We've got an opening with a big retail group that wants a toy for its own-brand range: a radio-controlled single-seat race car that also flies as a quadcopter. It's for children and parents at home, driving on smooth floors and flying in the living room. It has to look like a proper racer, with front and rear wings and a driver's helmet. Plan on 100,000 a year. This is a cheap toy, and the group reopens the price with us every year, so every extra part and every minute on the line will come back to haunt us.

Ready to fly it should weigh 61 g and hover for six minutes on one 3.7 V lithium cell, drawing about 17 W. It has to fit a carton space of 220 mm long, 160 mm wide and 70 mm high as it stands on its wheels. The group already has the 2.4 GHz handset and a USB charging lead for a single cell. The lead ends in a two-pin A30-type header, with 1 mm pins 2.0 mm apart, so our battery has to plug into that.

Changing between driving and flying can happen between runs, but it should take seconds and leave no loose parts to lose. Same with a flat battery: out and in again without a tool. It will hit walls and furniture on most flights, so the propellers need protection round their rims and an ordinary knock shouldn't end the game. How you do all that, what you make it from and who makes it are up to you.

# The design

**What 61 g leaves to work with**

1. **Load cases.** Four small motors weigh 4 × 3.25 = 13 g and a 500 mAh cell 12.9 g. That leaves about 35 g for everything else. My estimate with walls that can be moulded is 70 g, so I size the rotors for 70 g: 17.5 g each in the hover, and 26 g each at full throttle for climbing and correction. On the floor the toy only has to roll. Crashes load the rings and wings far harder than flight does.

2. **The propellers also drive the car.** Driven wheels would grip better and could reverse, but two more such motors add 6.5 g before any gears. Instead the rear rotors turn upright and push with up to 52 g. A difference between them steers: 0.255 N × 45.4 mm = 11.6 mN m from one rotor alone.

**Fitting four rotors round a racing car**

3. **Rings of 50 mm over the lip.** They stand where the wheels would be. Larger rotors would hover on less power, and the 160 mm width would allow rear rings of nearly 60 mm. Upright, with the axis 31.5 mm above the floor, those would clear it by under 2 mm; mine clear it by 6.5 mm. The propeller is 44.4 mm across, with about 1.2 mm between blade tip and ring.

4. **Direct drive.** Each rotor has a 7 × 20 mm coreless motor of 17,000 rpm/V and 0.41 ohm. At 2.5 A and 2.95 V it turns at (2.95 − 2.5 × 0.41) × 17,000 = about 32,700 rpm and gives about 1.3 mN m. The board limits each motor to 3 A. Four make 12 A, and the electronics take up to 0.2 A. That stays inside the cell's 12.5 A only if the limits are true to about 2.5%, so the board's current sensing has to be designed for that.

5. **Both front rings in one moulding.** Separate arms would put each rotor's moment, 0.255 N × 32 mm = 8 mN m, into its own screw. A hollow bridge through the nose joins the rings, so the two moments meet in it. Two screws clamp it between chassis and shell.

**Turning the rear rotors by hand**

6. **A hinge with a detent.** Two light servos would add about 4 g, plus wiring, for a change made between runs. The hinge axis passes through the ring's middle, so thrust makes no moment about it. The detent mainly has to resist vibration, a small weight moment and knocks.

7. **Spring, plunger and cam.** A steel spring lifts an acetal plunger against a cam on each carrier. Upright, about 9 N acts on a 2.9 mm lever, and level, about 10.4 N on 2.2 mm: 26 and 23 mN m. A lug meets a stop on the chassis when upright and on the shell when level. The outer journal, 6.2 mm, lies between chassis and shell; the inner pivot, 4.2 mm, runs in a closed sleeve on the chassis.

8. **Motor leads.** They run inside the arms. The rear ones leave beside the pivot and pass over it, with slack for the quarter turn. A hook in each arm holds them, and the opening above it leaves only two legs of the arm, about 0.85 mm thick if the arm is 3.6 mm wide. The rear arms therefore widen from 3.6 mm at the motor to 5.4 mm at the ring, which makes these legs about 1.7 mm thick.

**Rolling, power and materials**

9. **Two fixed rear wheels and a front castor.** The wheels are 10 mm acetal rollers on steel pins. The rear pair stands 71.5 mm behind the castor's wheel and carries about 70% of the weight. The castor lets a thrust difference turn the car without a steering link.

10. **A closed battery pack.** A door with a loose lead would need threading and could trap the wire. The pack holds its own A30-type plug and goes in from below. Four corner guides, 6 mm deep, line it up, and two latches hold it until they are pinched. Its place near the middle balances the toy between its rotors.

11. **One control board.** It lies level above the pack and carries the receiver, motion and pressure sensors, motor switches and power switch. Motor current does not pass through the power switch.

12. **PP where it gets hit, ABS where it shows.** PP of about 0.8 mm is light and bends before it breaks, so it serves for chassis, wings, guards and propellers. The shell is 0.9 mm ABS, which takes print and stiffens the chassis once screwed down. The helmet is ABS too, so it can be cemented on. The front rings are 0.85 mm thick and the rear ones 0.76 mm, because the front leads in a crash.

**Making the pieces**

At 100,000 a year, moulds pay for themselves and let one piece do several jobs.

- Chassis: parted in the floor; side slides form the axle holes and tilt sleeve.
- Shell: the cavity forms the skin and openings, the core the bosses and stops.
- Guards and rear carriers: two slides in each mould form the side slots of the motor cups. The same carrier fits left and right.
- Wings: parted along their blades, with end plates hollowed from below.
- Propellers: two moulds, one for each hand.
- Plungers, castor and wheels: moulded acetal, for low friction.
- Battery case and lid: moulded PP, welded ultrasonically.
- Springs are coiled, foam pads die cut, and the board is a four-layer FR4 panel.
- Bought: motors, cell, plugs, switch, lamps, aerial, four identical axle pins and eleven 1.4 mm screws in two lengths.

**Assembly**

1. Fit the rear wheels and axles, then the castor with its king pin.
2. Press the motors into the front guard and the propellers onto their shafts, then stand it on the chassis.
3. Drop in the detent springs and plungers. Lower each finished rear carrier onto its plunger and push it into the sleeve, which holds it.
4. Screw down the board and plug in the four motors.
5. Lower the shell and fit six screws from below. They also clamp the front guard and close the tilt bearings.
6. Fit the front wing with one screw, cement the helmet, and fit the rear wing with two screws.
7. Weld the pack and push it home.

For service, propellers pull off without opening the toy, though the grille asked for below will have to come off first; the motor's end cap must be backed when a new one goes on. Reaching a motor plug takes nine screws.

**Check against the brief**

- **Mass, 61 g: missed.** The estimate is 70 g. I see no cheap way to save 9 g, so a question to the group: will 70 g do, plus what the changes below add?
- **Space, 220 × 160 × 70 mm: met.** It measures 193 × 141 × 59 mm.
- **Six minutes at 17 W: probably missed, to be tested.** At a steady 4.6 A the sums work: 3.7 × 4.6 = 17 W, and 0.5 Ah / 4.6 A = 6.5 minutes. Pulsed motor current is likely to cut this to 4.7 to 5.7 minutes, which means about 20 to 24 W. The board must switch the motors fast enough for their windings to smooth the current, at a rate still to be worked out, and the cell must be sized again for the final mass.
- **Flying and driving: to be tested.** Estimated thrust is 4 × 26 = 104 g, 1.5 times the weight, but that is for 70 g and open rings.
- **Quick change, no loose parts: met.** Each rear ring is turned by hand, through 90° from stop to stop, and never leaves its bearings.
- **Battery swap without a tool: met.** Fingers free both latches, which must move 0.7 mm and have 1.2 mm of room. The pinch force, about 5 N, is to be tested.
- **Charging lead: not shown yet.** The plug's type suits it, with 1 mm pins 2.0 mm apart. The housing's sizes are estimated, so its fit is to be tested, and the polarity checked, on the group's own lead.
- **Handset: to be tested.** Our radio is on 2.4 GHz too, but its protocol must be matched to the handset's, which we have to ask the group for.
- **Children's fingers: missed.** The propellers stay open along their axes, where a child's finger can reach them. Every ring needs a finger-proof grille on both sides, which costs grams and thrust. The one over the propeller must be a separate piece, fitted after it and held so that a child can't take it off. The size of the openings, the fixing and the thrust that is left have still to be worked out.
- **Knocks: missed by my estimate, to be tested.** The rims are guarded. Stopping 70 g from 1 m/s within 10 mm already averages 0.07 × 1² / (2 × 0.01) = 3.5 N, and peaks at twice that, 7 N, if the parts give like a spring. Wings and front rings may take a permanent bend at about 6.5 N, so they need thicker walls or ribs. A rear ring pushed along its motor's axis would do so at 3 to 4 N, at the arm's root, if the arm were 3.6 mm wide throughout. With legs twice as thick there, I expect 2 × 3 to 2 × 4 = 6 to 8 N. None of this is safely above 7 N, so whatever such a knock leaves bent must be made stronger.
- **Racer's look: met** as far as asked: both wings and the helmet are there.
- **Price: not costed.** Parts, moulds and minutes on the line must be priced before release.

Two more weak spots remain. A push of 0.9 to 1.4 N on a rear ring's rim moves it off its stop. The detent brings it back from 15° at most, and a 7 N knock can turn it further, so it needs a stronger spring or a larger cam. The front motor cups clear the floor by only 3.1 mm and the wheel forks by 2.5 mm, so thick rugs are out.

**Next**, as the model that follows has none of these changes yet, and all four hold up its release:

1. Close off the blades and measure the thrust that is left.
2. Strengthen the wings, the front rings and the detent. Knock every ring and both wings about, and strengthen what stays bent.
3. Time a hover with smoothed current, then choose the cell.
4. Get the group's answer on weight.

design.py (build123d, millimetres) builds the pieces and their assembly, and ends with product, the parts list, where each made piece names the folder of its shop programs. Its other words: bodies: what moves as one, the first standing still; joins: how the copies of a body hold; joints: a tree, each at 0 in the pose drawn; holds_by: the pair that keeps a setting, or hand, or load; stops: copies that meet at the end of a range; followers: pushed along until they touch; rolls: how it runs on the floor; springs: their two ends; cables: drawn only; order: each copy with the way it comes from, and how far; show: about six seconds of the product at work; along: threaded on before the wire is fixed; yearly: how many are made in a year; spec: the ratings, loads, sizes and flows of such a product; drives: what moves each axis; balances: it walks, flies, swims or balances; tolerances: datums, sizes and fits that matter, by piece. Part 1 of 2:

FILE: design.py
"""Land-and-air formula car quadcopter, in ground mode. The nose points to -y; +x is the driver's left."""
import functools
import math

from build123d import *


# ---------------------------------------------------------------- axes
FRONT_X, FRONT_Y, FRONT_Z = 38.5, -52.5, 22.6      # middle of a front ring
REAR_X, REAR_Y, REAR_Z = 45.4, 53, 29.5            # middle of a rear ring, on the tilt axis
TILT = 90                                          # from level to upright

# ---------------------------------------------------------------- undercarriage: two free rear wheels and a front castor
LIFT = 2                                           # all heights count from this far above the floor; the front cups clear it by 3.1
WHEEL_D, WHEEL_W, WHEEL_HUB, WHEEL_PLAY = 10, 2, 3.9, 0.2
AXLE_Z = WHEEL_D / 2 - LIFT
REAR_WHEEL = (22, 23)                              # x and y: a track of 44 under the pods, with 70% of the weight on it
TRAIL = 4                                          # the castor swivels midway between the front rotors
PIN_D, PIN_L, PIN_HEAD, KNURL_L, KNURL_TEETH = 1.5, 7, (2.6, 0.6), 1.6, 12      # the three axles and the king pin
PIN_GRIP = 0.04
FORK_GAP, CHEEK_T, FORK_FOOT = WHEEL_HUB + 0.3, 1.1, 7
KING_D, KING_Z = 3.6, (11.4, 15.8)                 # the king pin's sleeve in the floor
CROWN_Z = (8.6, 9.6)                               # the castor's plate over its wheel

# ---------------------------------------------------------------- common to the mouldings
SHELL_WALL, WALL = 0.9, 0.8                        # the glossy ABS shell, and the PP pieces that take the crashes
GAP = 0.15                                         # between mouldings that nest
GRIP, GRIP_BAND = 0.05, 0.03                       # interference on the motors' shafts, and the bore's tolerance each way; the motor is backed while its propeller goes on
SCREW_D, CLEAR_D, BOSS_D = 1.4, 1.8, 3             # thread-forming screws
RIB_T, RIB_H = 0.7, 2.8                            # on the floor
TOWER_D, HEAD_ROOM_D = 4.6, 3.1                    # sunk screw seats under the nose and the tail
RIM_Z = 13.3                                       # lower edge of the shell and underside of the floor
KICK = [(45, RIM_Z), (68, 23.5)]                   # both rise to the tail between these places (y, z)
FLOOR_Z = RIM_Z + WALL
BASE_Z = 10                                        # the shell's bodies start here and are trimmed at the rim

# ---------------------------------------------------------------- shell
NOSE_TIP_Y, NOSE_TIP_R, NOSE_SPREAD, NOSE_BACK = -98, 7.3, 6.2, -16
NOSE_DRAFT, NOSE_EDGE, NOSE_CROWN = 4, 2.3, 70
NOSE_TOP = [(-101, 14.8), (-87, 20), (-73, 24.8), (-57, 30.4), (-46, 33.8), (-32, 36.3), (-14, 35.6)]      # y, z
NOSE_SLOT, NOSE_SLOT_W = ((3.2, -53.7), (2.2, -66)), 1.7
NOSE_RIDGE = [(-75, 0.2, -0.2), (-66, 0.9, 0.55), (-58, 1.6, 0.75), (-50, 1.9, -0.3)]      # y, half width, height
#       y   foot  shoulder    step        hump        centre
POD = [(-42, 28.5, 27.4, 26.2, 23.2, 26.9, 21.6, 31, 31.5),
       (-24, 33.8, 32.4, 28.3, 24.9, 29, 23.5, 33.4, 34),
       (-12, 35.6, 34.2, 29.3, 27, 30.2, 25, 34.8, 35.8),
       (0, 35.4, 34, 29.3, 27.2, 30.2, 25.2, 35.2, 36.4),
       (18, 31.6, 30.4, 27.4, 25.2, 28.2, 23.4, 33.3, 34.4),
       (35, 25, 24.1, 24, 20.9, 24.6, 19.7, 29.9, 30.7),
       (50, 18.3, 17.7, 20.4, 15.6, 20.8, 14.8, 26, 26.6)]
POD_CORNERS = (3.2, 1, 3.2)
INTAKE = {5: [(8, -54), (15.5, -39.5), (22, -33), (30, -30), (41, -29.4)],      # a pod's hollow front (x, y), low and high
          40: [(8, -32.5), (14.5, -27.4), (22, -24), (30, -22), (41, -21.4)]}
STRAP_Y, STRAP_W, STRAP_X = (-1.5, 7), 1.6, 26.6   # two beads over each pod's shoulder
LOUVRE_Y, LOUVRE_PITCH, LOUVRES, LOUVRE_W, LOUVRE_X = 6.5, 3.2, 6, 1.9, (16, 23.2)
RELIEF = 0.5                                       # height of beads, slats and the cowl's strip
SHELL_EDGE = 0.8                                   # radius round the intakes, the cockpit and the headrest
COWL_Z = (30, 45)
COWL_FOOT = [(0, -54.5), (6.4, -48.2), (11.1, -36.5), (14.3, -23), (14.9, -10), (14.7, 2)]
COWL_TOP = [(0, -24.3), (4.5, -23.5), (8.4, -20.3), (10.9, -14.2), (11.7, -7), (11.7, 0)]
COWL_RIM = [(-40, 45.4), (6, 40.6)]
COWL_STRIP = [(0.6, -44.5), (1.3, -36), (1.9, -31), (4, -25)]      # half width, y
PIT_Z = (37.4, 53)
PIT_FOOT = [(0, -22.6), (3.8, -21.8), (7.1, -19), (9.2, -13.8), (9.9, -7), (9.9, 0.7)]
PIT_TOP = [(0, -25.6), (4.9, -24.4), (8.8, -20.6), (10.7, -14), (11.2, -7), (11.2, 5.6)]
COVER = [(-2, 14, 11.7, 40.2, 41.2), (14, 15, 12.2, 40.3, 41.3), (34, 14.4, 11, 40, 41), (52, 12.9, 9.3, 39.7, 40.5), (78, 9.2, 5.8, 39.2, 39.8)]
COVER_BASE, COVER_CORNER, COVER_END = 22, 3, [(68, 41), (76, 26)]
SPINE = [(-1, 9, 5.6, 46, 46.4), (8, 8.8, 4.7, 49.4, 49.8), (20, 7.8, 3.8, 49, 49.4), (37, 6.2, 2.7, 47.4, 47.7), (52, 4.8, 2, 45, 45.2), (61, 4, 1.6, 42.8, 43)]
SPINE_BASE, SPINE_CORNER, SPINE_HOLLOW = 37, 3.6, 57
HOUSING = [(45.3, BASE_Z + 1), (45.8, 28.6), (47.8, 28.8), (48.4, 33.9), (58, 33.9), (58.8, BASE_Z + 1)]      # tilt bearings, y and z
HOUSING_CORNERS, HOUSING_X, HOUSING_DRAFT = (0, 1, 0, 2.6, 1, 0), 18.3, 1.5
DECK_Z = 27.6
TAIL = [(55, 17.7, 17, 29.6, 10.4, 29.8, 9.7, DECK_Z - 0.1, DECK_Z), (64, 17.6, 16.9, 30.3, 10.4, 30.5, 9.7, DECK_Z - 0.1, DECK_Z),
        (74, 17.5, 16.7, 31.5, 10.4, 31.7, 9.7, DECK_Z - 0.1, DECK_Z), (81, 17.3, 16.5, 31.3, 10.4, 31.5, 9.7, DECK_Z - 0.1, DECK_Z),
        (86, 17, 16.3, 29.6, 10.4, 29.8, 9.7, DECK_Z - 0.1, DECK_Z)]
TAIL_BASE, TAIL_CORNERS = 14, (2.6, 1.4, 0.4)
POD_SCREW, NOSE_SCREW_Y = (30, -12), -82
TAIL_SCREW, TAIL_SEAT_Z = (13.2, 61.5), 24.2       # these close the tilt bearings
HELMET_Y, HELMET_Z, HELMET_R, HELMET_BORE = -8.6, 43.8, 8.6, 15.1
VISOR_TOP, VISOR_ANGLE = 0.4, 160
SPIGOT_H, KEY_W = 1.5, 1.6                         # the helmet's seat

# ---------------------------------------------------------------- wings
#              x   leading edge   flap's foot   crest        trailing edge      (y, z)
FRONT_WING = [(0, -99.6, 11.4, -95.8, 14.3, -91.5, 16.3, -88.8, 16),
              (9, -98.6, 11.5, -94.2, 14.5, -90, 16.6, -87.2, 16.2),
              (17, -96.8, 11.6, -91.6, 15.1, -86.4, 17.7, -83.4, 17.2),
              (26, -95.4, 11.7, -89.8, 15.4, -83.3, 19.1, -80.3, 18.4),
              (35, -94.3, 11.7, -88.5, 15.5, -82.6, 19.4, -79.4, 19),
              (41, -93.5, 11.7, -87.6, 15.5, -83.5, 17.9, -79.2, 19.1),
              (46, -92.9, 11.7, -87, 15.5, -85, 16.4, -79.2, 19.1)]
WING_TRAY_Z = 13.1                                 # the flat behind the leading edge
WING_RIB_X, WING_RIB_W = (17, 25.5, 35.1), 1.2
FLAP_TIP = (2.6, 1.3)                              # the flap turns up into the end plate: width and rise
WEB = [(18, -83.5), (14.8, -79.4), (13.3, -74), (12.3, -65)]      # free edge of the web beside the nose (x, y)
WEB_LINE = [(-88, 15.7), (-65, 20.5)]              # its upper face (y, z)
CRADLE_LINE = [(-110, 12.8), (-94.9, 12.8), (-94.3, 14.15), (-90.3, 15.8)]      # top of the wall round the nose
WING_PEG_Y, WING_PEG_D = -68, 2.4
FRONT_SPAR = [(0, 10.2), (12, 10.6), (46, 14.6)]   # its lower edge (x, z)
FRONT_PLATE = [(-95, 11.7), (-78, 11.7), (-79.7, 23.9), (-83, 22.9), (-84.5, 21.2), (-89, 18), (-93.8, 15.9)]
FRONT_PLATE_CORE = [(-94.4, 10), (-78.7, 10), (-80.4, 22.5), (-82.3, 22.1), (-84, 20.3), (-88.7, 17.1), (-93.1, 15.2)]
FRONT_PLATE_X, FRONT_PLATE_LINE = (45.3, 48.9), [(-90, 13), (-79.2, 18.5)]      # and the line (y, z) where the blade meets it
REAR_BLADE = [(77.4, 45.3), (84.4, 46.1), (85, 47.2), (88.2, 47.8), (88.8, 48.9), (92.6, 50.1)]      # upper face (y, z)
REAR_PLATE = [(76.8, 43.8), (93.2, 43.8), (92.6, 56.7), (90.4, 56.7), (77.2, 48.9)]
REAR_PLATE_CORE = [(77.6, 42), (92.4, 42), (91.8, 55.3), (90.2, 55.3), (78, 48.2)]
REAR_PLATE_X, REAR_PLATE_LINE = (42.2, 45.6), [(80, 45), (92.6, 49.2)]
PLATE_DRAFT, PLATE_CORNER = 0.8, 0.5
REAR_NOTCHES = [[(7.5, 92.8), (6.2, 90.6)], [(5.9, 77.2), (3.3, 78.9)]]      # in the top flap and in the leading edge: mouth and root (x, y)
POST_X, POST_Y, POST_W, POST_L = 7.8, 81.3, 3.5, 5.2
POST_FOOT_Z, DECK_PAD_Z = DECK_Z - 0.3, DECK_Z - 1.3      # each post stands in a recess and is screwed from below
REAR_SPAR_Y, REAR_SPAR_Z, SPAR_T = 90, (44, 46.4), 0.9      # its lower edge in the middle and at the tips

# ---------------------------------------------------------------- rotor guard: z along the motor, the arm toward -x
RING_R, LIP_R, RING_LOW, RING_KNEE, RING_TOP = 23, 25, -4.1, 0.4, 4
FRONT_WALL, REAR_WALL = 0.85, 0.76                 # of the rings; the front ones lead in a crash
CUP_TOP, CUP_WAIST, CUP_END, CUP_R = 1.3, -11.5, -21.5, (4.4, 4.6, 4.42)
CUP_ROOF, CUP_SLOT, CUP_SLOTS, MOTOR_SEAT = 0.85, 2.6, 3, 1
CUP_WINDOW = (-3, -0.8)                            # x of the two slots beside the arm, each closed by a bar at the cup's end; side cores form them
CUP_PAD = (2.6, 2.8, 0.4)                          # above each slot: width, height and relief
MOTOR_BARB, BARB_W = 0.2, 1.8                      # square barbs on both bars reach as far under the motor's end cap as the core strips
SPOKE_W, SPOKE_H, SPOKE_ANGLE = 1.2, 1.9, 60
SPOKE_PAD = (2.4, 2.8, 0.5)                        # where a spoke meets the ring: width, height and relief
ARM_W, ARM_H, WIRE_WAY = 3.6, 4.5, 1.8
ARM_ROOT = 5.4                                     # a rear arm widens to this at the ring, as the window over the hook leaves only two legs
ARM_WINDOW, HOOK_T = (18.4, 21.6), 0.9             # radii between which the hook for the leads lies
MOTOR_D, MOTOR_L, SHAFT_D, SHAFT_L, MOTOR_GRIP = 7, 20, 1, 5, 0.1      # coreless motor 720
MOTOR_TOP = CUP_TOP - CUP_ROOF
MOTOR_CAP = MOTOR_TOP - MOTOR_L
MOTOR_AMPS, LIMIT_AMPS = 2.5, 3                    # at full throttle, and where the board limits it
WINDING = (6.1, 5.4, 15.5)                         # outside, inside and length
BLOCK_L, BLOCK_TOP, BLOCK_BEVEL = 23.6, 24, 0.35   # the bridge that joins both front guards and passes through the nose
BLOCK_X = 15.8                                     # upright, as it lies under the ring in the mould
BLOCK_REBATE, BLOCK_SCREW_X, BLOCK_WINDOW = 12.2, 6.2, (17.6, 7)
BLOCK_WALL, BLOCK_ARCH = 0.95, (17.2, 4.2)         # the arch in its front and rear walls passes the leads and the air: width and height
FLANGE_D, FLANGE_W, JOURNAL_D, JOURNAL_PLAY = 8, 1.2, 6.2, 0.25
JOURNAL_WAY = -0.8                                 # roof of the leads' channel, below the journal's axis

# ---------------------------------------------------------------- tilt detent
# A steel spring lifts a flat plunger against a square cam. Its 9 N on the cam's corner hold the lug on either stop with about
# 25 mN m (35 with friction), and bring a knocked ring back from as far as 15 degrees.
CAM_X, CAM_W, CAM_CORNER = (5.1, 8.5), JOURNAL_D, 0.5
LUG_W, LUG_R = 2.6, 5.8                            # the cam narrows into the stop lug, clear of a plunger that rocks in its pocket
NECK_D, NECK_L = 4.6, 0.4                          # beside the cam the journal is relieved for the plunger
PIVOT_D, PIVOT_PLAY, SLEEVE_X, SLEEVE_D = 4.2, 0.2, 2.9, 6.2      # both carriers' inner ends run in one closed sleeve on the chassis
SEAT_W = 8                                         # outer bearing
PLUNGER, PLUNGER_HEAD, PLUNGER_PLAY = (3.4, 7.2, 8.5), 2, 0.2      # width, length and height
PLUNGER_LEG, LEG_TAPER = 1.9, 6                    # thickness at the root, where a leg carries the cam's moment, and degrees
PLUNGER_SLOPE, PLUNGER_KEY = 6, 0.8                # its face falls to the rear, so only one corner bears; two bevels key it
PLUNGER_X, PLUNGER_Z, PLUNGER_STROKE = sum(CAM_X) / 2, REAR_Z - CAM_W / 2 + 0.38, 1.6
POCKET_Z = (16.4, 25.2)
SPRING_WIRE, SPRING_D, SPRING_COILS, SPRING_FREE = 0.45, 3, 10, 12
SPRING_L = PLUNGER_Z - PLUNGER_HEAD - POCKET_Z[0]
DETENT_BOX = (PLUNGER_X + (PLUNGER[0] + PLUNGER_PLAY) / 2 + RIB_T, (PLUNGER[1] + PLUNGER_PLAY) / 2 + RIB_T)      # half width and half length

# ---------------------------------------------------------------- propellers
HUB_D, HUB_Z = 4.3, (1.7, 7.1)
BLADES, BLADE_Z, BLADE_T = 3, 3, 0.72
BLADE = [(1.4, 2.2, 1.5), (5, 4.2, 1.9), (10, 5.6, 2.35), (15, 5.8, 1.75), (19, 5, 1.2), (22.2, 2.6, 0.5)]      # radius, width, rise

# ---------------------------------------------------------------- inside
CELL, CELL_BOARD, CELL_PLAY = (25, 35, 7.5), 3, 0.3      # LiPo pouch 752535, and its protection board, taped across the whole front end
CELL_PAD, CELL_SWELL = (14, 22, 1.2), 0.8          # foam over the cell, and the room that it is squeezed into
CELL_Y, CELL_LEAD_X = 3.1, 9.6                     # the pack's place balances the toy between its rotors
PACK_WALL, PACK_LIP = 0.7, 0.6                     # the closed pack plugs in from below and is charged outside the toy
PACK_MOUTH, PACK_SHEAR = -0.06, 0.2                # the case's wall at its rim, and how far the lid's lip melts into it on each side
PACK_X, PACK_Y = CELL[0] / 2 + CELL_PLAY, (-22.5, CELL_Y + CELL[1] / 2 + CELL_PLAY)      # its inside
PACK_Z = (RIM_Z - PACK_WALL - CELL_SWELL - CELL[2], RIM_Z - PACK_WALL)
LATCH_W, LATCH_T, LATCH_GAP, LATCH_CATCH, LATCH_TOP = 9, 0.9, 1.2, 0.7, 16.4      # a pinch of 5 N on both sides frees it
LATCH_X = PACK_X + PACK_WALL + LATCH_GAP + LATCH_T
GUIDE_H, GUIDE_LEGS, GUIDE_LEAD = 6, (3, 3), 3     # four flared corners under the floor take the pack before its plug meets the header
SIDE_RIB_X = LATCH_X + 1.6
BOARD_W, BOARD_Y, BOARD_CORNER, BOARD_Z, BOARD_T = 27, (-34, 6), 2, 19.3, 0.8
BOARD_HOLES = [(10.6, -19), (-10.6, -9)]
BOARD_RESTS = [(-10.6, -19), (10.6, -2), (-10.6, 4)]
SOCKETS = {"front left": (6.5, -31), "front right": (-6.5, -31), "rear left": (6.5, 3), "rear right": (-6.5, 3)}
MOTOR_SOCKET = dict(pitch=1.2, x=(-2.1, 2.1), y=(-2.5, 2), height=1.1, mated=1.55)      # Molex Pico-EZmate 78171-0002 and 78172-0002, the leads toward -y
POWER_SOCKET = dict(pitch=2.0, size=(5.9, 4.5, 6), pin=1, hole=1.3, head=2)      # A30 type, 1 mm round pins; the housing's sizes are estimated
POWER_AT, BARO_AT, AERIAL_AT = (0, -20), (-6, -3.5), (0, 4.2)
SWITCH_AT, SWITCH_BODY, SWITCH_PITCH, SWITCH_TRAVEL, SWITCH_KNOB = (0, -30.6), (8.6, 3.7, 3.5), 2.54, 2, (1.5, 8)      # SS-12D00G8
LAMPS, LAMP_PITCH, LAMP_D, LAMP_STAND = [(9, -26.4), (-9, -26.4)], 2.54, 3, 2.6
TOWERS = [(BLOCK_SCREW_X, FRONT_Y, BLOCK_TOP - BLOCK_WALL), (*TAIL_SCREW, TAIL_SEAT_Z), (POST_X, POST_Y, DECK_PAD_Z)]      # the chassis reaches up to these six screws' seats
LEAD_HOLE_D = 0.9
AERIAL_D, AERIAL_LEGS, AERIAL_LEAN = 0.7, (11, 20), 57      # a quarter wave at 2.4 GHz, bent back into the spine
FOAM, FOAM_CORNER = (6, 6, 3), 0.8
POD_VENTS, FLOOR_EDGE = [(-25.4, -14.4), (-9.6, 18.4), (27.6, 35)], 3.1      # openings under the pods (y), and what stays of the floor outside them
FLOOR_WINDOWS = [(0, -60.4, 11, 9), (0, -42, 11, 12.4), (0, -1.7, 23, 41.4), (0, 34.2, 14.6, 19.4), (12.8, 34.2, 5.8, 19.4)]      # air comes in here: x, y, width and length
TAIL_WINDOWS = [(0, 68.5, 12, 18), (12, 72, 4.4, 12)]      # and leaves here
LEAD_D, POWER_LEAD_D = 0.65, 1.3                   # 28 and 22 AWG


# ================================================================ shapes that several pieces use
UP = (Align.CENTER, Align.CENTER, Align.MIN)
DOWN = (Align.CENTER, Align.CENTER, Align.MAX)


def flowing(rows, at):
    """The row at that place, on curves that pass through the given rows and never overshoot them."""
    steps = [b[0] - a[0] for a, b in zip(rows, rows[1:])]
    rates = [[(v - u) / h for u, v in zip(a, b)] for a, b, h in zip(rows, rows[1:], steps)]
    slopes = [rates[0], *([2 * p * q / (p + q) if p * q > 0 else 0 for p, q in zip(a, b)] for a, b in zip(rates, rates[1:])), rates[-1]]
    k = sum(row[0] < at for row in rows[1:-1])
    t, h = (at - rows[k][0]) / steps[k], steps[k]
    return [(1 + 2 * t) * (1 - t) ** 2 * a + t * (1 - t) ** 2 * h * p + t * t * (3 - 2 * t) * b + t * t * (t - 1) * h * q
            for a, b, p, q in zip(rows[k], rows[k + 1], slopes[k], slopes[k + 1])]


def evenly(rows, count, start=None, end=None):
    start, end = rows[0][0] if start is None else start, rows[-1][0] if end is None else end
    return [flowing(rows, start + (end - start) * k / (count - 1)) for k in range(count)]


def on_line(line, at):
    (a, u), (b, v) = line
    return u + (v - u) * (at - a) / (b - a)


def lean(degrees):
    return math.tan(math.radians(degrees))


def outline(points, blends=None):
    """A closed outline whose corners are blended over the given lengths; 0 leaves a corner sharp."""
    points, edges = [Vector(p) for p in points], []
    blends = blends or [0] * len(points)
    ends = [[p + (q - p).normalized() * min(blend, 0.46 * (q - p).length) for q in (points[k - 1], points[(k + 1) % len(points)])]
            for k, (p, blend) in enumerate(zip(points, blends))]
    for k, (a, b) in enumerate(ends):
        if blends[k]:
            edges.append(Edge.make_bezier(a, points[k], b))
        edges.append(Edge.make_line(b, ends[(k + 1) % len(ends)][0]))
    return Wire(edges)


def curved(curve, corners=()):
    """A closed outline: a spline through the first points, then straight through the corners."""
    straight = [curve[-1], *corners, curve[0]]
    return Wire([Edge.make_spline([Vector(p) for p in curve], parameters=list(range(len(curve)))),
                 *(Edge.make_line(p, q) for p, q in zip(straight, straight[1:]))])


def normals(line):
    return [((a[1] - b[1]) / math.dist(a, b), (b[0] - a[0]) / math.dist(a, b)) for a, b in zip(line, line[1:])]


def moved_left(line, depths):
    """An open polyline with each side moved to its left."""
    n = normals(line)
    out = [(line[0][0] + n[0][0] * depths[0], line[0][1] + n[0][1] * depths[0])]
    for p, a, b, s, t in zip(line[1:], n, n[1:], depths, depths[1:]):
        det = a[0] * b[1] - a[1] * b[0]
        out.append((p[0] + (s * b[1] - t * a[1]) / det, p[1] + (t * a[0] - s * b[0]) / det))
    return [*out, (line[-1][0] + n[-1][0] * depths[-1], line[-1][1] + n[-1][1] * depths[-1])]


def hull(rows, blends, base, inset=0.0, start=None, end=None, count=12):
    """A body along y, alike on both sides. A row: y, half width at the base, x and z of each corner, height at the centre."""
    rows = evenly(rows, count, start, end)
    lines = [[(r[1], base), *zip(r[2:-1:2], r[3:-1:2]), (0, r[-1])] for r in rows]
    sections = []
    for k, (row, line) in enumerate(zip(rows, lines)):
        i, j, n = max(k - 1, 0), min(k + 1, count - 1), normals(line)
        slopes = [sum((lines[j][e + m][c] - lines[i][e + m][c]) * n[e][c] for m in (0, 1) for c in (0, 1)) / 2 / (rows[j][0] - rows[i][0]) for e in range(len(n))]
        half = moved_left(line, [inset * math.hypot(1, s) for s in slopes])
        turns = [math.tan(math.atan2(a[0] * b[1] - a[1] * b[0], a[0] * b[0] + a[1] * b[1]) / 2) for a, b in zip(n, n[1:])]
        cuts = [0, *(max(min(c, 0.46 * math.dist(p, q), 0.46 * math.dist(q, r)) - inset * t, 0.3) for c, t, p, q, r in zip(blends, turns, line, line[1:], line[2:]))]
        side = [(half[0][0], row[0], base - inset), *((x, row[0], z) for x, z in half[1:-1])]
        crown = (0, row[0], on_line(half[-2:], 0))
        sections.append(outline([*side, crown, *((-x, y, z) for x, y, z in side[::-1])], [*cuts, 100, *cuts[::-1]]))
    return Solid.make_loft(sections)


def across(points, x0=-80, x1=80, blends=None):
    """A side profile (y, z), drawn from x0 to x1."""
    return Solid.extrude(Face(outline([(x0, y, z) for y, z in points], blends)), (x1 - x0, 0, 0))


def below(line, x0=-80, x1=80, to=-10):
    """All that lies between a side line (y, z) and the height to."""
    return across([*line, (line[-1][0], to), (line[0][0], to)], x0, x1)


def block(x, y, z, draft=0.0):
    """A block between the pairs x and y, which narrows by draft from the first z to the second."""
    d = abs(z[1] - z[0]) * lean(draft)
    (x0, x1), (y0, y1) = sorted(x), sorted(y)
    if not draft:
        return Solid.make_box(x1 - x0, y1 - y0, abs(z[1] - z[0]), Plane((x0, y0, min(z))))
    ends = [outline([(x0 + e, y0 + e, h), (x1 - e, y0 + e, h), (x1 - e, y1 - e, h), (x0 + e, y1 - e, h)]) for e, h in ((0, z[0]), (d, z[1]))]
    return Solid.make_loft(ends, ruled=True)


def post(x, y, d, tip, root, draft=0.6):
    """A round boss or core pin of diameter d at its tip, which widens toward its root."""
    plane = Plane((x, y, tip), z_dir=(0, 0, root - tip))
    if not draft:
        return Solid.make_cylinder(d / 2, abs(root - tip), plane)
    return Solid.make_cone(d / 2, d / 2 + abs(root - tip) * lean(draft), abs(root - tip), plane)


def pilot(x, y, mouth, end):
    """A screw's pilot hole with its lead-in."""
    way, d = math.copysign(0.3, end - mouth), round(0.8 * SCREW_D, 1)
    return post(x, y, d, end, mouth - way, 0).fuse(post(x, y, d - 0.1, mouth + way, mouth - way, 45))


def rod(x0, x1, y, z, d):
    return Solid.make_cylinder(d / 2, abs(x1 - x0), Plane((min(x0, x1), y, z), z_dir=(1, 0, 0)))


def about(middle, size):
    return middle - size / 2, middle + size / 2


def both(*shapes):
    return [s for shape in shapes for s in (shape, shape.mirror(Plane.YZ))]


def rim_line(rise=0.0):
    """The side line of the shell's lower edge, or a line that far above it."""
    return moved_left([(-130, RIM_Z), *KICK, (120, KICK[1][1])], [rise] * 3)


# ================================================================ shell
def nose_plan(inset, z, back=NOSE_BACK):
    """The nose's outline in plan, at the height z."""
    centre, r, a = NOSE_TIP_Y + NOSE_TIP_R, NOSE_TIP_R - inset, math.radians(NOSE_SPREAD)
    x, y = r * math.cos(a), centre - r * math.sin(a)
    wide = x + (back - y) * math.tan(a)
    corners = [(x, y, z), (wide, back, z), (-wide, back, z), (-x, y, z)]
    return Wire([Edge.make_three_point_arc(corners[-1], (0, centre - r, z), corners[0]), *(Edge.make_line(p, q) for p, q in zip(corners, corners[1:]))])


def nose(inset):
    roof, wide = [], 17
    sag = wide ** 2 / 2 / NOSE_CROWN
    for y, z in evenly(NOSE_TOP, 10):
        z -= inset * math.hypot(1, flowing(NOSE_TOP, y + 0.5)[1] - flowing(NOSE_TOP, y - 0.5)[1])
        roof.append(curved([(wide, y, z - sag), (0, y, z), (-wide, y, z - sag)], [(-wide, y, 0), (wide, y, 0)]))
    with BuildPart() as body:
        add(Solid.make_loft([nose_plan(inset + (z - RIM_Z) * lean(NOSE_DRAFT), z, NOSE_BACK - inset) for z in (BASE_Z + 2, 40)], ruled=True))
        add(Solid.make_loft(roof), mode=Mode.INTERSECT)
        top = max(body.faces(), key=lambda f: f.normal_at().Z)
        fillet([e for e in top.edges() if e.center().Y < NOSE_BACK - 8], NOSE_EDGE - inset)
    return body.part


def intake(inset):
    """What is scooped from the front of a pod to clear the ring."""
    rings = []
    for z, line in INTAKE.items():
        curve = moved_left(line, [inset * 1.08] * (len(line) - 1))
        rings.append(curved([(x, y, z) for x, y in curve], [(curve[-1][0], -65, z), (curve[0][0], -65, z)]))
    return Solid.make_loft(rings)


def pods(inset):
    with BuildPart() as body:
        add(hull(POD, POD_CORNERS, BASE_Z, inset, start=POD[0][0] + inset, end=POD[-1][0] + inset))
        add(both(intake(inset)), mode=Mode.SUBTRACT)
        if not inset:
            scoops = [f for f in body.faces() if f.center().Y < -20 and abs(f.center().X) > 10]
            fillet([e for f in scoops for e in f.edges() if e.center().Z > BASE_Z + 1 and e.center().Y > POD[0][0] + 0.5], SHELL_EDGE)
    return body.part


def horseshoe(foot, top, heights, inset=0.0):
    """A body between two horseshoe outlines (x, y of one side), open side to the tail."""
    rise, rings = heights[1] - heights[0], []
    for half, z in zip((foot, top), heights):
        whole = [(-half[1][0], half[1][1]), *half, (half[-1][0], half[-1][1] + 1)]
        points = []
        for k, (x, y) in enumerate(half):
            (nx, ny), = normals([whole[k], whole[k + 2]])
            depth = inset * math.hypot(1, ((top[k][0] - foot[k][0]) * nx + (top[k][1] - foot[k][1]) * ny) / rise)
            points.append((x + nx * depth, y + ny * depth - (inset * 1.05 if k == len(half) - 1 else 0), z))
        rings.append(curved([*((-x, y, z) for x, y, z in points[:0:-1]), *points]))
    return Solid.make_loft(rings)


def cowl(inset):
    with BuildPart() as body:
        add(horseshoe(COWL_FOOT, COWL_TOP, COWL_Z, inset))
        add(below([(y, z - inset) for y, z in COWL_RIM], to=60), mode=Mode.SUBTRACT)
        if not inset:
            fillet(max(body.faces(), key=lambda f: f.normal_at().Z).edges().sort_by(SortBy.LENGTH)[-1], SHELL_EDGE)
    return body.part


def engine_cover(inset):
    with BuildPart() as body:
        end = SPINE_HOLLOW if inset else SPINE[-1][0]
        add(hull(SPINE, (SPINE_CORNER,), SPINE_BASE, inset, end=end, count=8))
        if not inset:      # the headrest's edge
            fillet([e for e in body.faces().sort_by(Axis.Y)[0].edges() if e.center().Z > SPINE_BASE + 0.5], SHELL_EDGE)
        add(across([(end - 0.1, SPINE_BASE - 2), (end - 3, 52), (70, 52), (70, SPINE_BASE - 2)]), mode=Mode.SUBTRACT)
        add(hull(COVER, (COVER_CORNER,), COVER_BASE, inset, start=COVER[0][0] - inset, count=8))
        (y0, z0), (y1, z1) = moved_left(COVER_END, [-inset])
        add(across([(y0 - (y1 - y0) / 4, z0 + (z0 - z1) / 4), (y1, z1), (y1, 15), (95, 15), (95, 50)]), mode=Mode.SUBTRACT)
    return body.part


def housing(inset):
    """The barrel across the tail that holds both tilt bearings."""
    foot = HOUSING_X + (REAR_Z - 5) * lean(HOUSING_DRAFT) - inset
    with BuildPart() as body:
        add(across(moved_left(HOUSING, [-inset] * (len(HOUSING) - 1)), blends=[max(c - inset * 0.6, 0.3) if c else 0 for c in HOUSING_CORNERS]))
        add(block((-foot, foot), (30, 80), (5, 40), HOUSING_DRAFT), mode=Mode.INTERSECT)
    return body.part


def tail(inset):
    end = TAIL[-1][0] - inset
    with BuildPart() as body:
        add(hull(TAIL, TAIL_CORNERS, TAIL_BASE, inset, start=TAIL[0][0] - inset, end=end, count=8))
        add(across([(end - 0.1, 10), (end - 0.9, 35), (95, 35), (95, 10)]), mode=Mode.SUBTRACT)
    return body.part


@functools.cache
def shell_skin():
    """The shell's outside, as one solid."""
    def ridge_section(y, half, height):
        z = flowing(NOSE_TOP, y)[1]
        return outline([(half + 0.3, y, z - 0.6), (half * 0.6, y, z + height), (-half * 0.6, y, z + height), (-half - 0.3, y, z - 0.6)])

    cowl_line = [(COWL_FOOT[0][1], COWL_Z[0] + RELIEF), (COWL_TOP[0][1], COWL_Z[1] + RELIEF)]
    strip = [*COWL_STRIP, *((-x, y) for x, y in COWL_STRIP[::-1])]
    with BuildPart() as louvres:
        add(hull(POD, POD_CORNERS, BASE_Z, -RELIEF, LOUVRE_Y - 3, LOUVRE_Y + LOUVRES * LOUVRE_PITCH, 4))
        add(both(*(block(louvre_span(k), about(LOUVRE_Y + k * LOUVRE_PITCH, LOUVRE_W), (28.5, 40)) for k in range(LOUVRES))), mode=Mode.INTERSECT)
    with BuildPart() as straps:
        add(hull(POD, POD_CORNERS, BASE_Z, -RELIEF, STRAP_Y[0] - 3, STRAP_Y[1] + 3, 4))
        add(both(*(block((STRAP_X + 0.4, 40), about(y, STRAP_W + 0.4), (BASE_Z + 1.5, 31.5), 0.6) for y in STRAP_Y)), mode=Mode.INTERSECT)
    with BuildPart() as skin:
        add(pods(0))
        add(straps.part)
        add(louvres.part)
        add(nose(0))
        add(Solid.make_loft([ridge_section(*row) for row in evenly(NOSE_RIDGE, 6)]))
        add(cowl(0))
        add(Solid.extrude(Face(outline([(x, y, on_line(cowl_line, y)) for x, y in strip], [0, 4, 3, 0, 0, 3, 4, 0])), (0, 0, -2.5))
            - below([(y, z + 0.3) for y, z in COWL_RIM], to=60))
        add(engine_cover(0))
        add(housing(0))
        add(tail(0))
        add(horseshoe(PIT_FOOT, PIT_TOP, PIT_Z), mode=Mode.SUBTRACT)
        # the helmet's spigot and key
        with BuildSketch(Plane((0, HELMET_Y, PIT_Z[0] - 0.5))):
            Circle(HELMET_BORE / 2 - 0.1)
            with Locations((0, HELMET_BORE / 2)):
                Rectangle(KEY_W, 2)
        extrude(amount=SPIGOT_H + 0.5)
    return skin.part


def louvre_span(k):
    """The slats shorten as the pod narrows."""
    return LOUVRE_X[0] - 0.1 * k, LOUVRE_X[1] - 0.3 * k


def lug_side(height):
    """Half the width of a tilt cam, at that height above its axis."""
    return on_line([(-CAM_W / 2, CAM_W / 2), (LUG_R, LUG_W / 2)], height)


@functools.cache
def shell_room():
    """The room under the shell, less its bosses and ribs."""
    inset = SHELL_WALL
    low, high = 4.2, LUG_R + 0.3
    foot, tip = (REAR_Y + lug_side(h) + 0.02 for h in (low, high))
    level_stop = [(y, REAR_Z + h) for y, h in ((foot, low), (foot + 1.4, low), (foot + 1.6, 15), (tip - 0.15, 15), (tip, high))]
    with BuildPart() as room:
        add(pods(inset))
        add(nose(inset))
        add(cowl(inset))
        add(engine_cover(inset))
        add(housing(inset))
        add(tail(inset))
        add(horseshoe(PIT_FOOT, PIT_TOP, (PIT_Z[0] - inset, PIT_Z[1]), -inset * 1.1), mode=Mode.SUBTRACT)
        add(block((-16, 16), (PIT_FOOT[2][1], PIT_FOOT[-1][1] + inset / 2), (PIT_Z[0] - inset, 50)), mode=Mode.SUBTRACT)
        add([post(0, NOSE_SCREW_Y, BOSS_D, RIM_Z, 30), *both(post(*POD_SCREW, BOSS_D, FLOOR_Z, 40), post(BLOCK_SCREW_X, FRONT_Y, BOSS_D, BLOCK_TOP - 1, 36))], mode=Mode.SUBTRACT)
        add(both(block((10.5, TAIL_SCREW[0] + BOSS_D / 2), about(TAIL_SCREW[1], BOSS_D), (TAIL_SEAT_Z, 35), -0.6),
                 block(about(POST_X, POST_W + 1.4), (POST_Y - POST_L / 2 - 0.7, 90), (DECK_PAD_Z, DECK_Z), -0.6),
                 block((REAR_WHEEL[0] + 4.4, 33), about(REAR_WHEEL[1] + 2, SHELL_WALL), (FLOOR_Z, 30), -0.5),      # takes a rear wheel's load from the floor
                 block((CAM_X[1] + JOURNAL_PLAY, 11), about(REAR_Y, SEAT_W + 1.4), (REAR_Z, 42), -0.5),            # keeps the cam from pulling out
                 across(level_stop, CAM_X[0] + 0.2, 13) & block((CAM_X[0] + 0.4, 14), (40, 70), (30, 46), -0.5)), mode=Mode.SUBTRACT)
        add([pilot(0, NOSE_SCREW_Y, RIM_Z, RIM_Z + 5),
             *both(pilot(*POD_SCREW, FLOOR_Z, FLOOR_Z + 4.8), pilot(*TAIL_SCREW, TAIL_SEAT_Z, TAIL_SEAT_Z + 4.8), pilot(BLOCK_SCREW_X, FRONT_Y, BLOCK_TOP, BLOCK_TOP + 5),
                   rod(CAM_X[1] - 0.3, 12, REAR_Y, REAR_Z, JOURNAL_D + 2 * JOURNAL_PLAY))])
    return room.part


def seat_tongue(gap):
    """The piece of the tail's side wall that belongs to the chassis and carries a journal."""
    d = (REAR_Z - BASE_Z) * lean(HOUSING_DRAFT)
    return block((HOUSING_X - 1.2 - d - gap * 8, HOUSING_X + d + gap * 8), about(REAR_Y, SEAT_W + 2 * (d + gap)), (BASE_Z, REAR_Z), HOUSING_DRAFT)


def under_shell():
    """All below the rim, with the notches for the front guards' bridge, which the shell clamps, and for the journals."""
    with BuildPart() as under:
        add(below(rim_line(), to=-20))
        add(block((-19, 19), about(FRONT_Y, BLOCK_L + 2 * GAP), (RIM_Z - 0.01, BLOCK_TOP), 1))
        add(both(seat_tongue(GAP), rod(HOUSING_X - 1.8, HOUSING_X + 0.8, REAR_Y, REAR_Z, JOURNAL_D + JOURNAL_PLAY)))
    return under.part


def wing_post(grow, foot, top):
    """A post of the rear wing, or its recess in the deck."""
    sections = []
    for z in (foot, top):
        less = (REAR_BLADE[0][1] - z) * lean(0.7) - grow
        (x0, x1), (y0, y1) = about(POST_X, POST_W - 2 * less), about(POST_Y, POST_L - 2 * less)
        sections.append(outline([(x0, y0, z), (x1, y0, z), (x1, y1, z), (x0, y1, z)], (0.5, 1.4, 1.4, 0.5)))
    return Solid.make_loft(sections, ruled=True)


def shell_openings():
    """Nose slots, vents between the slats, the hole under the helmet and the seats of the rear wing."""
    (x0, y0), (x1, y1) = NOSE_SLOT
    with BuildPart() as slot:
        with BuildSketch(Plane.XY.offset(24.6)):
            SlotCenterPoint(((x0 + x1) / 2, (y0 + y1) / 2), (x0, y0), NOSE_SLOT_W)
        extrude(amount=12)
    vents = [block((louvre_span(k)[0] + 0.4, louvre_span(k + 1)[1] - 1), about(LOUVRE_Y + (k + 0.5) * LOUVRE_PITCH, LOUVRE_PITCH - LOUVRE_W - 0.1), (30, 40))
             for k in range(LOUVRES - 1)]
    seat = wing_post(GAP, POST_FOOT_Z, DECK_Z + 0.5).fuse(post(POST_X, POST_Y, CLEAR_D, DECK_PAD_Z - 0.1, DECK_Z, 0))
    return [*both(slot.part, *vents, seat),
            post(0, HELMET_Y, HELMET_BORE - 2.2, PIT_Z[0] - 2, PIT_Z[0] + 4)]


@functools.cache
def make_shell():
    with BuildPart() as shell:
        add(shell_skin())
        add(under_shell(), mode=Mode.SUBTRACT)
        add(shell_room(), mode=Mode.SUBTRACT)
        add(shell_openings(), mode=Mode.SUBTRACT)
    return shell.part


def make_helmet():
    foot, bore = PIT_Z[0] - HELMET_Z, HELMET_BORE / 2
    with BuildPart() as helmet:
        with BuildSketch(Plane.XZ):
            with BuildLine():
                crown = CenterArc((0, 0), HELMET_R, 0, 88)
                Polyline((HELMET_R, 0), (HELMET_R - 0.1, foot), (bore + 0.15, foot), (bore, foot + 0.15), (bore, foot + SPIGOT_H + 0.2), (bore - 0.08, 0.2))
                RadiusArc((bore - 0.08, 0.2), (0.6, HELMET_R - SHELL_WALL), -bore)
                Polyline((0.6, HELMET_R - SHELL_WALL), (0, HELMET_R - SHELL_WALL), (0, (crown @ 1).Y), crown @ 1)
            make_face()
        revolve(axis=Axis.Z)
        with BuildSketch(Plane.XZ.rotated((0, 0, -90 - VISOR_ANGLE / 2))):      # visor and brow
            Polygon((7.8, VISOR_TOP + 1.6), (8.66, VISOR_TOP + 1.2), (8.7, VISOR_TOP), (8.88, VISOR_TOP - 0.1), (8.9, 0), (8.8, -2.5), (8.55, -5), (7.8, -5.4), align=None)
        revolve(axis=Axis.Z, revolution_arc=VISOR_ANGLE)
        with Locations((0, bore, foot)):      # keyway
            Box(KEY_W + 2 * GAP, 4, 2 * SPIGOT_H + 0.4, mode=Mode.SUBTRACT)
    return helmet.part


# ================================================================ chassis
def fork(x, y, top, foot):
    """Two cheeks that hang from that height, on both sides of a wheel."""
    low = AXLE_Z - 2.5
    side = across([(y - foot / 2, top), (y - 1.9, low), (y + 1.9, low), (y + foot / 2, top)], blends=(0, 2, 2, 0))
    return [side & block((x + s * FORK_GAP / 2, x + s * (FORK_GAP / 2 + CHEEK_T)), about(y, 20), (low - 0.1, top + 0.1), -0.5) for s in (1, -1)]


def axle_hole(x, y):
    """Through a fork: clear in the cheek under the pin's head, and tight, with a lead-in, in the one that takes its knurl."""
    tight, clear, far = (PIN_D - PIN_GRIP) / 2, (PIN_D + WHEEL_PLAY) / 2, x - FORK_GAP / 2
    section = [(x - 5, 0), (x - 5, tight), (far - 0.2, tight), (far + 0.1, clear), (x + 5, clear), (x + 5, 0)]
    return Solid.revolve(Face(outline([(u, y, AXLE_Z + r) for u, r in section])), 360, Axis((0, y, AXLE_Z), (1, 0, 0)))


def plunger_plan(grow, z):
    """The plunger's outline, with its two bevels at the rear."""
    x, y, key = PLUNGER[0] / 2 + grow, PLUNGER[1] / 2 + grow, PLUNGER_KEY + 0.6 * grow
    return outline([(-x, -y, z), (x, -y, z), (x, y - key, z), (x - key, y, z), (key - x, y, z), (-x, y - key, z)])


def under_sleeve(grow=0.0):
    """The hollow between the two plungers' pockets, open below."""
    x, y = PLUNGER_X - (PLUNGER[0] + PLUNGER_PLAY) / 2 - RIB_T + grow, DETENT_BOX[1] - RIB_T + grow
    return block(about(0, 2 * x), about(REAR_Y, 2 * y), (POCKET_Z[1] - WALL + grow, BASE_Z), -0.5).fuse(
        block(about(0, 2 * (SLEEVE_X - WALL + grow)), about(REAR_Y, SLEEVE_D - 2 * (WALL - grow)), (POCKET_Z[1] - 2, REAR_Z - SLEEVE_D / 2 + grow)))

@functools.cache
def make_chassis():
    inset, (box_x, box_y), (wheel_x, wheel_y) = SHELL_WALL + GAP, DETENT_BOX, REAR_WHEEL
    with BuildPart() as chassis:
        # floor, nested in the shell's rim
        add([pods(inset), nose(inset), housing(inset), tail(inset)])
        add(below(rim_line(WALL)) - block((-20, 20), (-130, WING_PEG_Y - 3), (0, 40)), mode=Mode.INTERSECT)
        add(block(about(0, 2 * (BLOCK_REBATE + 0.4)), about(FRONT_Y, BLOCK_L - 2 * (BLOCK_WALL + GAP) - 0.1), (BASE_Z, FLOOR_Z)))
        # openings in the floor
        with BuildSketch(Plane.XY.offset(RIM_Z - 0.01)):
            for x, y, width, length in FLOOR_WINDOWS:
                with Locations((x, y), (-x, y)):
                    RectangleRounded(width, length, 1.8)
            with Locations(BOARD_HOLES + BOARD_RESTS):
                RectangleRounded(4.6, 4.2, 1.2, mode=Mode.SUBTRACT)
            for y0, y1 in POD_VENTS:
                corners = [(SIDE_RIB_X + 1.3, y1), (SIDE_RIB_X + 1.3, y0), *((flowing(POD, y)[1] - FLOOR_EDGE, y) for y in (y0, (y0 + y1) / 2, y1))]
                add([Face(outline([(s * x, y) for x, y in corners[::s]], (1.4, 1.4, 1.4, 3, 1.4)[::s])) for s in (1, -1)])
            with Locations([(s * (LATCH_X - 1.2), 0) for s in (1, -1)]):
                RectangleRounded(2.4 + 2 * GAP, LATCH_W + 1, 0.3)
            with Locations(SWITCH_AT):
                RectangleRounded(SWITCH_KNOB[0] + SWITCH_TRAVEL + 1, SWITCH_KNOB[0] + 0.8, 0.4)
            with Locations(LAMPS):
                Circle(LAMP_D / 2 + 0.25)
            with Locations(POD_SCREW, (-POD_SCREW[0], POD_SCREW[1])):
                Circle(CLEAR_D / 2)
            with Locations((0, WING_PEG_Y)):
                Circle(WING_PEG_D / 2 + GAP)
        extrude(amount=WALL + 0.02, mode=Mode.SUBTRACT)
        with BuildSketch(Plane.XY.offset(RIM_Z)):
            for x, y, width, length in TAIL_WINDOWS:
                with Locations((x, y), (-x, y)):
                    RectangleRounded(width, length, 1.8)
        extrude(amount=REAR_Z - RIM_Z, mode=Mode.SUBTRACT)
        # outer tilt bearings, and the ribs that lead their loads to the screws
        rib_z = FLOOR_Z + RIB_H
        backbone = across([(wheel_y, BASE_Z), (wheel_y, rib_z), (wheel_y + 10, rib_z + 1.2), (REAR_Y - box_y, POCKET_Z[1] - 0.3), (REAR_Y + box_y, POCKET_Z[1] - 0.3),
                           (KICK[1][0], DECK_PAD_Z - 0.4), (POST_Y - 2, DECK_PAD_Z - 0.4), (POST_Y - 2, BASE_Z)])
        side_rib = across([(-29, BASE_Z), (-29, FLOOR_Z + 0.5), (-22, rib_z), (35, rib_z), (43.5, FLOOR_Z + 0.5), (43.5, BASE_Z)])
        add(both(seat_tongue(0), backbone & block(about(box_x - RIB_T / 2 - 0.1, RIB_T), (0, 90), (DECK_PAD_Z, BASE_Z), -0.5),
                 side_rib & block(about(SIDE_RIB_X, RIB_T), (-40, 60), (rib_z + 0.1, BASE_Z), -0.5),
                 *(block((box_x - 0.4, HOUSING_X - 0.6), about(REAR_Y + dy, RIB_T), (POCKET_Z[1] - 0.5, BASE_Z), -0.5) for dy in (-3.4, 3.4)),
                 block(about(TAIL_SCREW[0], RIB_T), (REAR_Y + 3.4, TAIL_SCREW[1] - 2), (TAIL_SEAT_Z - 0.4, BASE_Z), -0.5)))
        add(block(about(0, 2 * wheel_x + 12), about(wheel_y, RIB_T), (rib_z + 0.2, BASE_Z), -0.5))
        add(both(rod(HOUSING_X - 2.5, 20, REAR_Y, REAR_Z, JOURNAL_D + JOURNAL_PLAY)), mode=Mode.SUBTRACT)
        # screw seats, and posts for the board
        add(both(*(post(x, y, TOWER_D, z, BASE_Z) for x, y, z in TOWERS)))
        add(block(about(0, 2 * BLOCK_SCREW_X), about(FRONT_Y, WALL), (KING_Z[1] - 0.2, BASE_Z)))
        add([*(post(x, y, BOSS_D, BOARD_Z, BASE_Z) for x, y in BOARD_HOLES), *(post(x, y, 1.8, BOARD_Z, BASE_Z) for x, y in BOARD_RESTS)])
        add(block(about(0, 2 * box_x), about(REAR_Y, 2 * box_y), (POCKET_Z[1], BASE_Z), -0.5))
        add(below(rim_line()), mode=Mode.SUBTRACT)
        # the detents' box: the inner bearings' sleeve, the stops for the upright rings and the plungers' pockets
        pocket_top = on_line(KICK, REAR_Y + box_y) + WALL / 2
        add(both(block(about(PLUNGER_X, 2 * (box_x - PLUNGER_X) + 0.1), about(REAR_Y, 2 * box_y + 0.1), (POCKET_Z[0] - WALL, pocket_top), -0.5)))
        with BuildPart() as sleeve:
            add([rod(-4, 4, REAR_Y, REAR_Z, SLEEVE_D), block((-4, 4), about(REAR_Y, SLEEVE_D - 0.01), (REAR_Z, POCKET_Z[1] - 0.4), -0.6)])
            add(block(about(0, 2 * SLEEVE_X - 0.06), about(REAR_Y, 10), (REAR_Z + SLEEVE_D / 2 + 0.1, POCKET_Z[1] - 0.5), -0.6), mode=Mode.INTERSECT)
            add(rod(-4, 4, REAR_Y, REAR_Z, PIVOT_D + PIVOT_PLAY), mode=Mode.SUBTRACT)
            chamfer(sleeve.edges().filter_by(lambda e: e.is_closed), 0.3)
        stop = [(REAR_Y - h, REAR_Z - lug_side(h) - 0.02) for h in (box_y - RIB_T + 0.2, LUG_R - 0.3)]
        add(both(across([*stop, (stop[1][0] - 0.2, on_line(KICK, stop[1][0]) + 0.3), (stop[0][0], on_line(KICK, stop[0][0]) + 0.3)], 0, 12)
                 & block(about(PLUNGER_X, 1.6), (40, 60), (REAR_Z, BASE_Z), -0.5)))
        pocket = Solid.make_loft([plunger_plan(PLUNGER_PLAY / 2 + d, z) for d, z in ((-0.04, POCKET_Z[0]), (0.04, POCKET_Z[1] - 0.3), (0.18, POCKET_Z[1] + 0.01))], ruled=True)
        add([under_sleeve(), *both(Pos(PLUNGER_X, REAR_Y) * pocket)], mode=Mode.SUBTRACT)
        # guides for the pack's corners
        x, (leg_x, leg_y) = PACK_X + PACK_WALL + GAP, GUIDE_LEGS
        for y, way in ((PACK_Y[0] - PACK_WALL - GAP, 1), (PACK_Y[1] + PACK_WALL + GAP, -1)):
            corner = block((x - leg_x + 0.8, x + 1.1), (y - way * 1.1, y + way * leg_y), (RIM_Z + 0.1, RIM_Z - GUIDE_H), 0.6)
            add(both(corner - block((0, x), (y, y + way * 20), (RIM_Z + 0.2, RIM_Z - GUIDE_H - 0.1), -GUIDE_LEAD)))
        # forks for the rear wheels, and the castor's sleeve
        add(both(*fork(wheel_x, wheel_y, RIM_Z + 0.1, FORK_FOOT), block(about(wheel_x, FORK_GAP + 0.6), about(wheel_y, WALL), (CROWN_Z[0], RIM_Z + 0.1), -0.5)))
        add([post(0, FRONT_Y, KING_D, z, RIM_Z + WALL / 2) for z in KING_Z])
        add([*both(axle_hole(wheel_x, wheel_y)), post(0, FRONT_Y, PIN_D + WHEEL_PLAY, KING_Z[0] - 1, KING_Z[1] + 1, 0)], mode=Mode.SUBTRACT)
        # screw holes
        add(both(*(post(x, y, HEAD_ROOM_D, z - WALL, BASE_Z).fuse(post(x, y, CLEAR_D, z - 1, z + 0.1, 0)) for x, y, z in TOWERS)), mode=Mode.SUBTRACT)
        add([pilot(x, y, BOARD_Z, BOARD_Z - 4.9) for x, y in BOARD_HOLES], mode=Mode.SUBTRACT)
    return chassis.part


def make_castor():
    """A trailing fork that swivels with its king pin."""
    (low, high), top, half = CROWN_Z, KING_Z[0] - 0.05, FORK_GAP / 2 + CHEEK_T + 0.1
    with BuildPart() as castor:
        with BuildSketch(Plane.XY.offset(low)):
            with Locations((0, TRAIL - 1.2)):
                RectangleRounded(2 * half, 9.4, 0.6)
        extrude(amount=high - low)
        add(fork(0, TRAIL, low + 0.1, 5.6))
        add([post(0, 0, KING_D - 0.4, top - 0.3, high - 0.1, 0), post(0, 0, PIN_D + 1.1, top, high, 0),
             across([(1, high - 0.1), (1, top - 0.5), (TRAIL + 2, high + 0.3), (TRAIL + 2, high - 0.1)], *about(0, WALL))])
        add([axle_hole(0, TRAIL), post(0, 0, PIN_D - PIN_GRIP, low - 1, top + 1, 0), post(0, 0, PIN_D - 0.1, top - 0.2, top + 0.1, 40)], mode=Mode.SUBTRACT)
    return castor.part


def make_wheel():
    """Hard roller that runs free on its axle, so that the tail slides in a fast turn."""
    r, w, hub, bore = WHEEL_D / 2, WHEEL_W / 2, WHEEL_HUB / 2, (PIN_D + WHEEL_PLAY) / 2
    side = [(r - 0.25, w), (r - 1.1, w), (r - 1.2, 0.45), (1.85, 0.45), (1.7, hub), (bore + 0.2, hub), (bore, hub - 0.2)]
    with BuildPart() as wheel:
        with BuildSketch(Plane.XZ):
            with BuildLine():
                ThreePointArc((r - 0.25, -w), (r, 0), (r - 0.25, w))
                Polyline(*side, *((u, -z) for u, z in side[::-1]))
            make_face()
        revolve(axis=Axis.Z)
    return wheel.part


def make_detent_plunger():
    """A flat head on two legs, with the spring between them."""
    height, slope = PLUNGER[2], lean(PLUNGER_SLOPE)
    with BuildPart() as plunger:
        add(Solid.make_loft([plunger_plan(-0.08, -height), plunger_plan(0, -PLUNGER_HEAD / 2), plunger_plan(0, 1)], ruled=True))
        add(below([(-10, 10 * slope), (10, -10 * slope)], to=5), mode=Mode.SUBTRACT)
        add(block(about(0, 10), about(0, PLUNGER[1] - 2 * PLUNGER_LEG), (-PLUNGER_HEAD, -height - 1), -LEG_TAPER), mode=Mode.SUBTRACT)
        add(post(0, 0, SPRING_D - 2 * SPRING_WIRE - 0.5, -PLUNGER_HEAD - 1.2, -PLUNGER_HEAD + 0.1, 8))
    return plunger.part


def make_detent_spring():
    """Compression spring at its fitted length."""
    with BuildPart() as spring:
        Cylinder(SPRING_D / 2, SPRING_L, align=UP)
        Cylinder(SPRING_D / 2 - SPRING_WIRE, SPRING_L, align=UP, mode=Mode.SUBTRACT)
    return spring.part


# ================================================================ battery pack
def pack_plan(grow, z):
    """The outline of the pack's inside, grown all round."""
    (y0, y1), x = PACK_Y, PACK_X + grow
    return outline([(-x, y0 - grow, z), (x, y0 - grow, z), (x, y1 + grow, z), (-x, y1 + grow, z)], [0.5 + 0.55 * grow] * 4)


def latch_side():
    """A latch's outer face (x, z): it leans out to the barb's square catch, over which a ramp leads in."""
    catch = FLOOR_Z + 0.1
    return [(LATCH_X - 0.12, PACK_Z[0] - PACK_WALL), (LATCH_X, catch), (LATCH_X + GAP + LATCH_CATCH, catch), (LATCH_X + GAP + LATCH_CATCH, catch + 0.4), (LATCH_X - 0.2, LATCH_TOP)]


def latch_zone(reach, top):
    """Behind a latch the wall leans inward, out to x = reach at its foot, for the blade that forms the gap."""
    foot = PACK_Z[0] - PACK_WALL
    return Solid.make_loft([outline([(x, s * half, z) for x, s in ((PACK_X + 0.3, -1), (out, -1), (out, 1), (PACK_X + 0.3, 1))])
                            for z, out, half in ((foot, reach, LATCH_W / 2 + 1), (top, reach - (top - foot) * lean(0.55), LATCH_W / 2 + 1.4))], ruled=True)


def make_battery_case():
    (floor, rim), foot, draft = PACK_Z, PACK_Z[0] - PACK_WALL, 0.085
    bulkhead, seat = CELL_Y - CELL[1] / 2 - CELL_BOARD - CELL_PLAY, rim - POWER_SOCKET["head"]
    inner = LATCH_X - LATCH_T
    latch = [*latch_side(), (inner + 0.02, LATCH_TOP), (inner - 0.1, floor + 0.3), (inner - 0.4, floor), (PACK_X + 0.4, floor), (PACK_X + 0.4, foot)]
    with BuildPart() as case:
        add(Solid.make_loft([pack_plan(PACK_WALL - draft, foot), pack_plan(PACK_WALL, rim)], ruled=True))
        add(both(latch_zone(PACK_X + PACK_WALL + 0.11, rim),
                 Solid.make_loft([outline([(x, s * (LATCH_W / 2 - (z - foot) * lean(0.6)), z) for x, z in latch]) for s in (1, -1)], ruled=True)))
        add(Solid.make_loft([pack_plan(PACK_MOUTH - draft, floor), pack_plan(PACK_MOUTH, rim + 0.1)], ruled=True), mode=Mode.SUBTRACT)
        # a bulkhead, open for the two leads, stops the cell; the plug sits on it and on two ribs
        across_pack = (bulkhead - WALL - 0.1, bulkhead - 0.06)
        add([block(about(0, 2 * CELL_LEAD_X - 5.2), across_pack, (seat, floor - 0.1), -0.5),
             *both(block((CELL_LEAD_X + 1.1, PACK_X + 0.3), across_pack, (seat, floor - 0.1), -0.5),
                   block(about(2, WALL), (PACK_Y[0] - 0.3, POWER_AT[1] - 1.2), (seat, floor - 0.1), -0.5))])
    return case.part


def make_battery_lid():
    """Welded on the case in a shear joint, which its bevelled lip starts; it holds the plug, with play enough to find its socket."""
    rim, (w, d, _) = PACK_Z[1], POWER_SOCKET["size"]
    tip, land = rim - PACK_LIP, PACK_MOUTH + PACK_SHEAR
    with BuildPart() as lid:
        add(Solid.make_loft([pack_plan(-0.1, tip), pack_plan(land, tip + PACK_SHEAR), pack_plan(land, rim)], ruled=True))
        add([block(about(0, 2 * (PACK_X - 0.1 - PACK_WALL)), (PACK_Y[0] + 0.1 + PACK_WALL, PACK_Y[1] - 0.1 - PACK_WALL), (rim - 1, rim + 1)),
             block(about(0, w + 2), about(POWER_AT[1], d + 2), (rim - 1, rim + 1))], mode=Mode.SUBTRACT)
        add(Solid.extrude(Face(pack_plan(PACK_WALL, rim)), (0, 0, PACK_WALL)))
        with BuildSketch(Plane.XY.offset(rim)):
            with Locations(POWER_AT):
                Rectangle(w - 1 + 2 * GAP, d - 1 + 2 * GAP)
            with Locations((POWER_AT[0], POWER_AT[1] - d / 2 + 0.5)):
                Rectangle(1 + 2 * GAP, 1.2)
        extrude(amount=PACK_WALL, mode=Mode.SUBTRACT)
    return lid.part


def foam_pad(size):
    with BuildPart() as foam:
        with BuildSketch():
            RectangleRounded(*size[:2], FOAM_CORNER)
        extrude(amount=size[2])
    return foam.part


def make_cell_pad():
    return foam_pad(CELL_PAD)


# ================================================================ wings
def plate_face(profile, x, line, way, blends=None):
    """A side profile on a plane through the line (y, z) at x, which leans outward above it (way 1) or below it (-1)."""
    return outline([(x + way * lean(PLATE_DRAFT) * (z - on_line(line, y)), y, z) for y, z in profile], blends)


def beside_plate(x, line):
    """The room under a blade, up to its end plate."""
    frame = [(line[0][0] - 20, 0), (line[1][0] + 20, 0), (line[1][0] + 20, 70), (line[0][0] - 20, 70)]
    return Solid.make_loft([outline([(0, y, z) for y, z in frame]), plate_face(frame, x, line, -1)], ruled=True)


def plate_core(core, x):
    level = [(0, core[0][1]), (1, core[0][1])]
    return Solid.make_loft([plate_face(core, x[0] + WALL + 0.05, level, 1), plate_face(core, x[1] - WALL + 0.02, level, -1)], ruled=True)
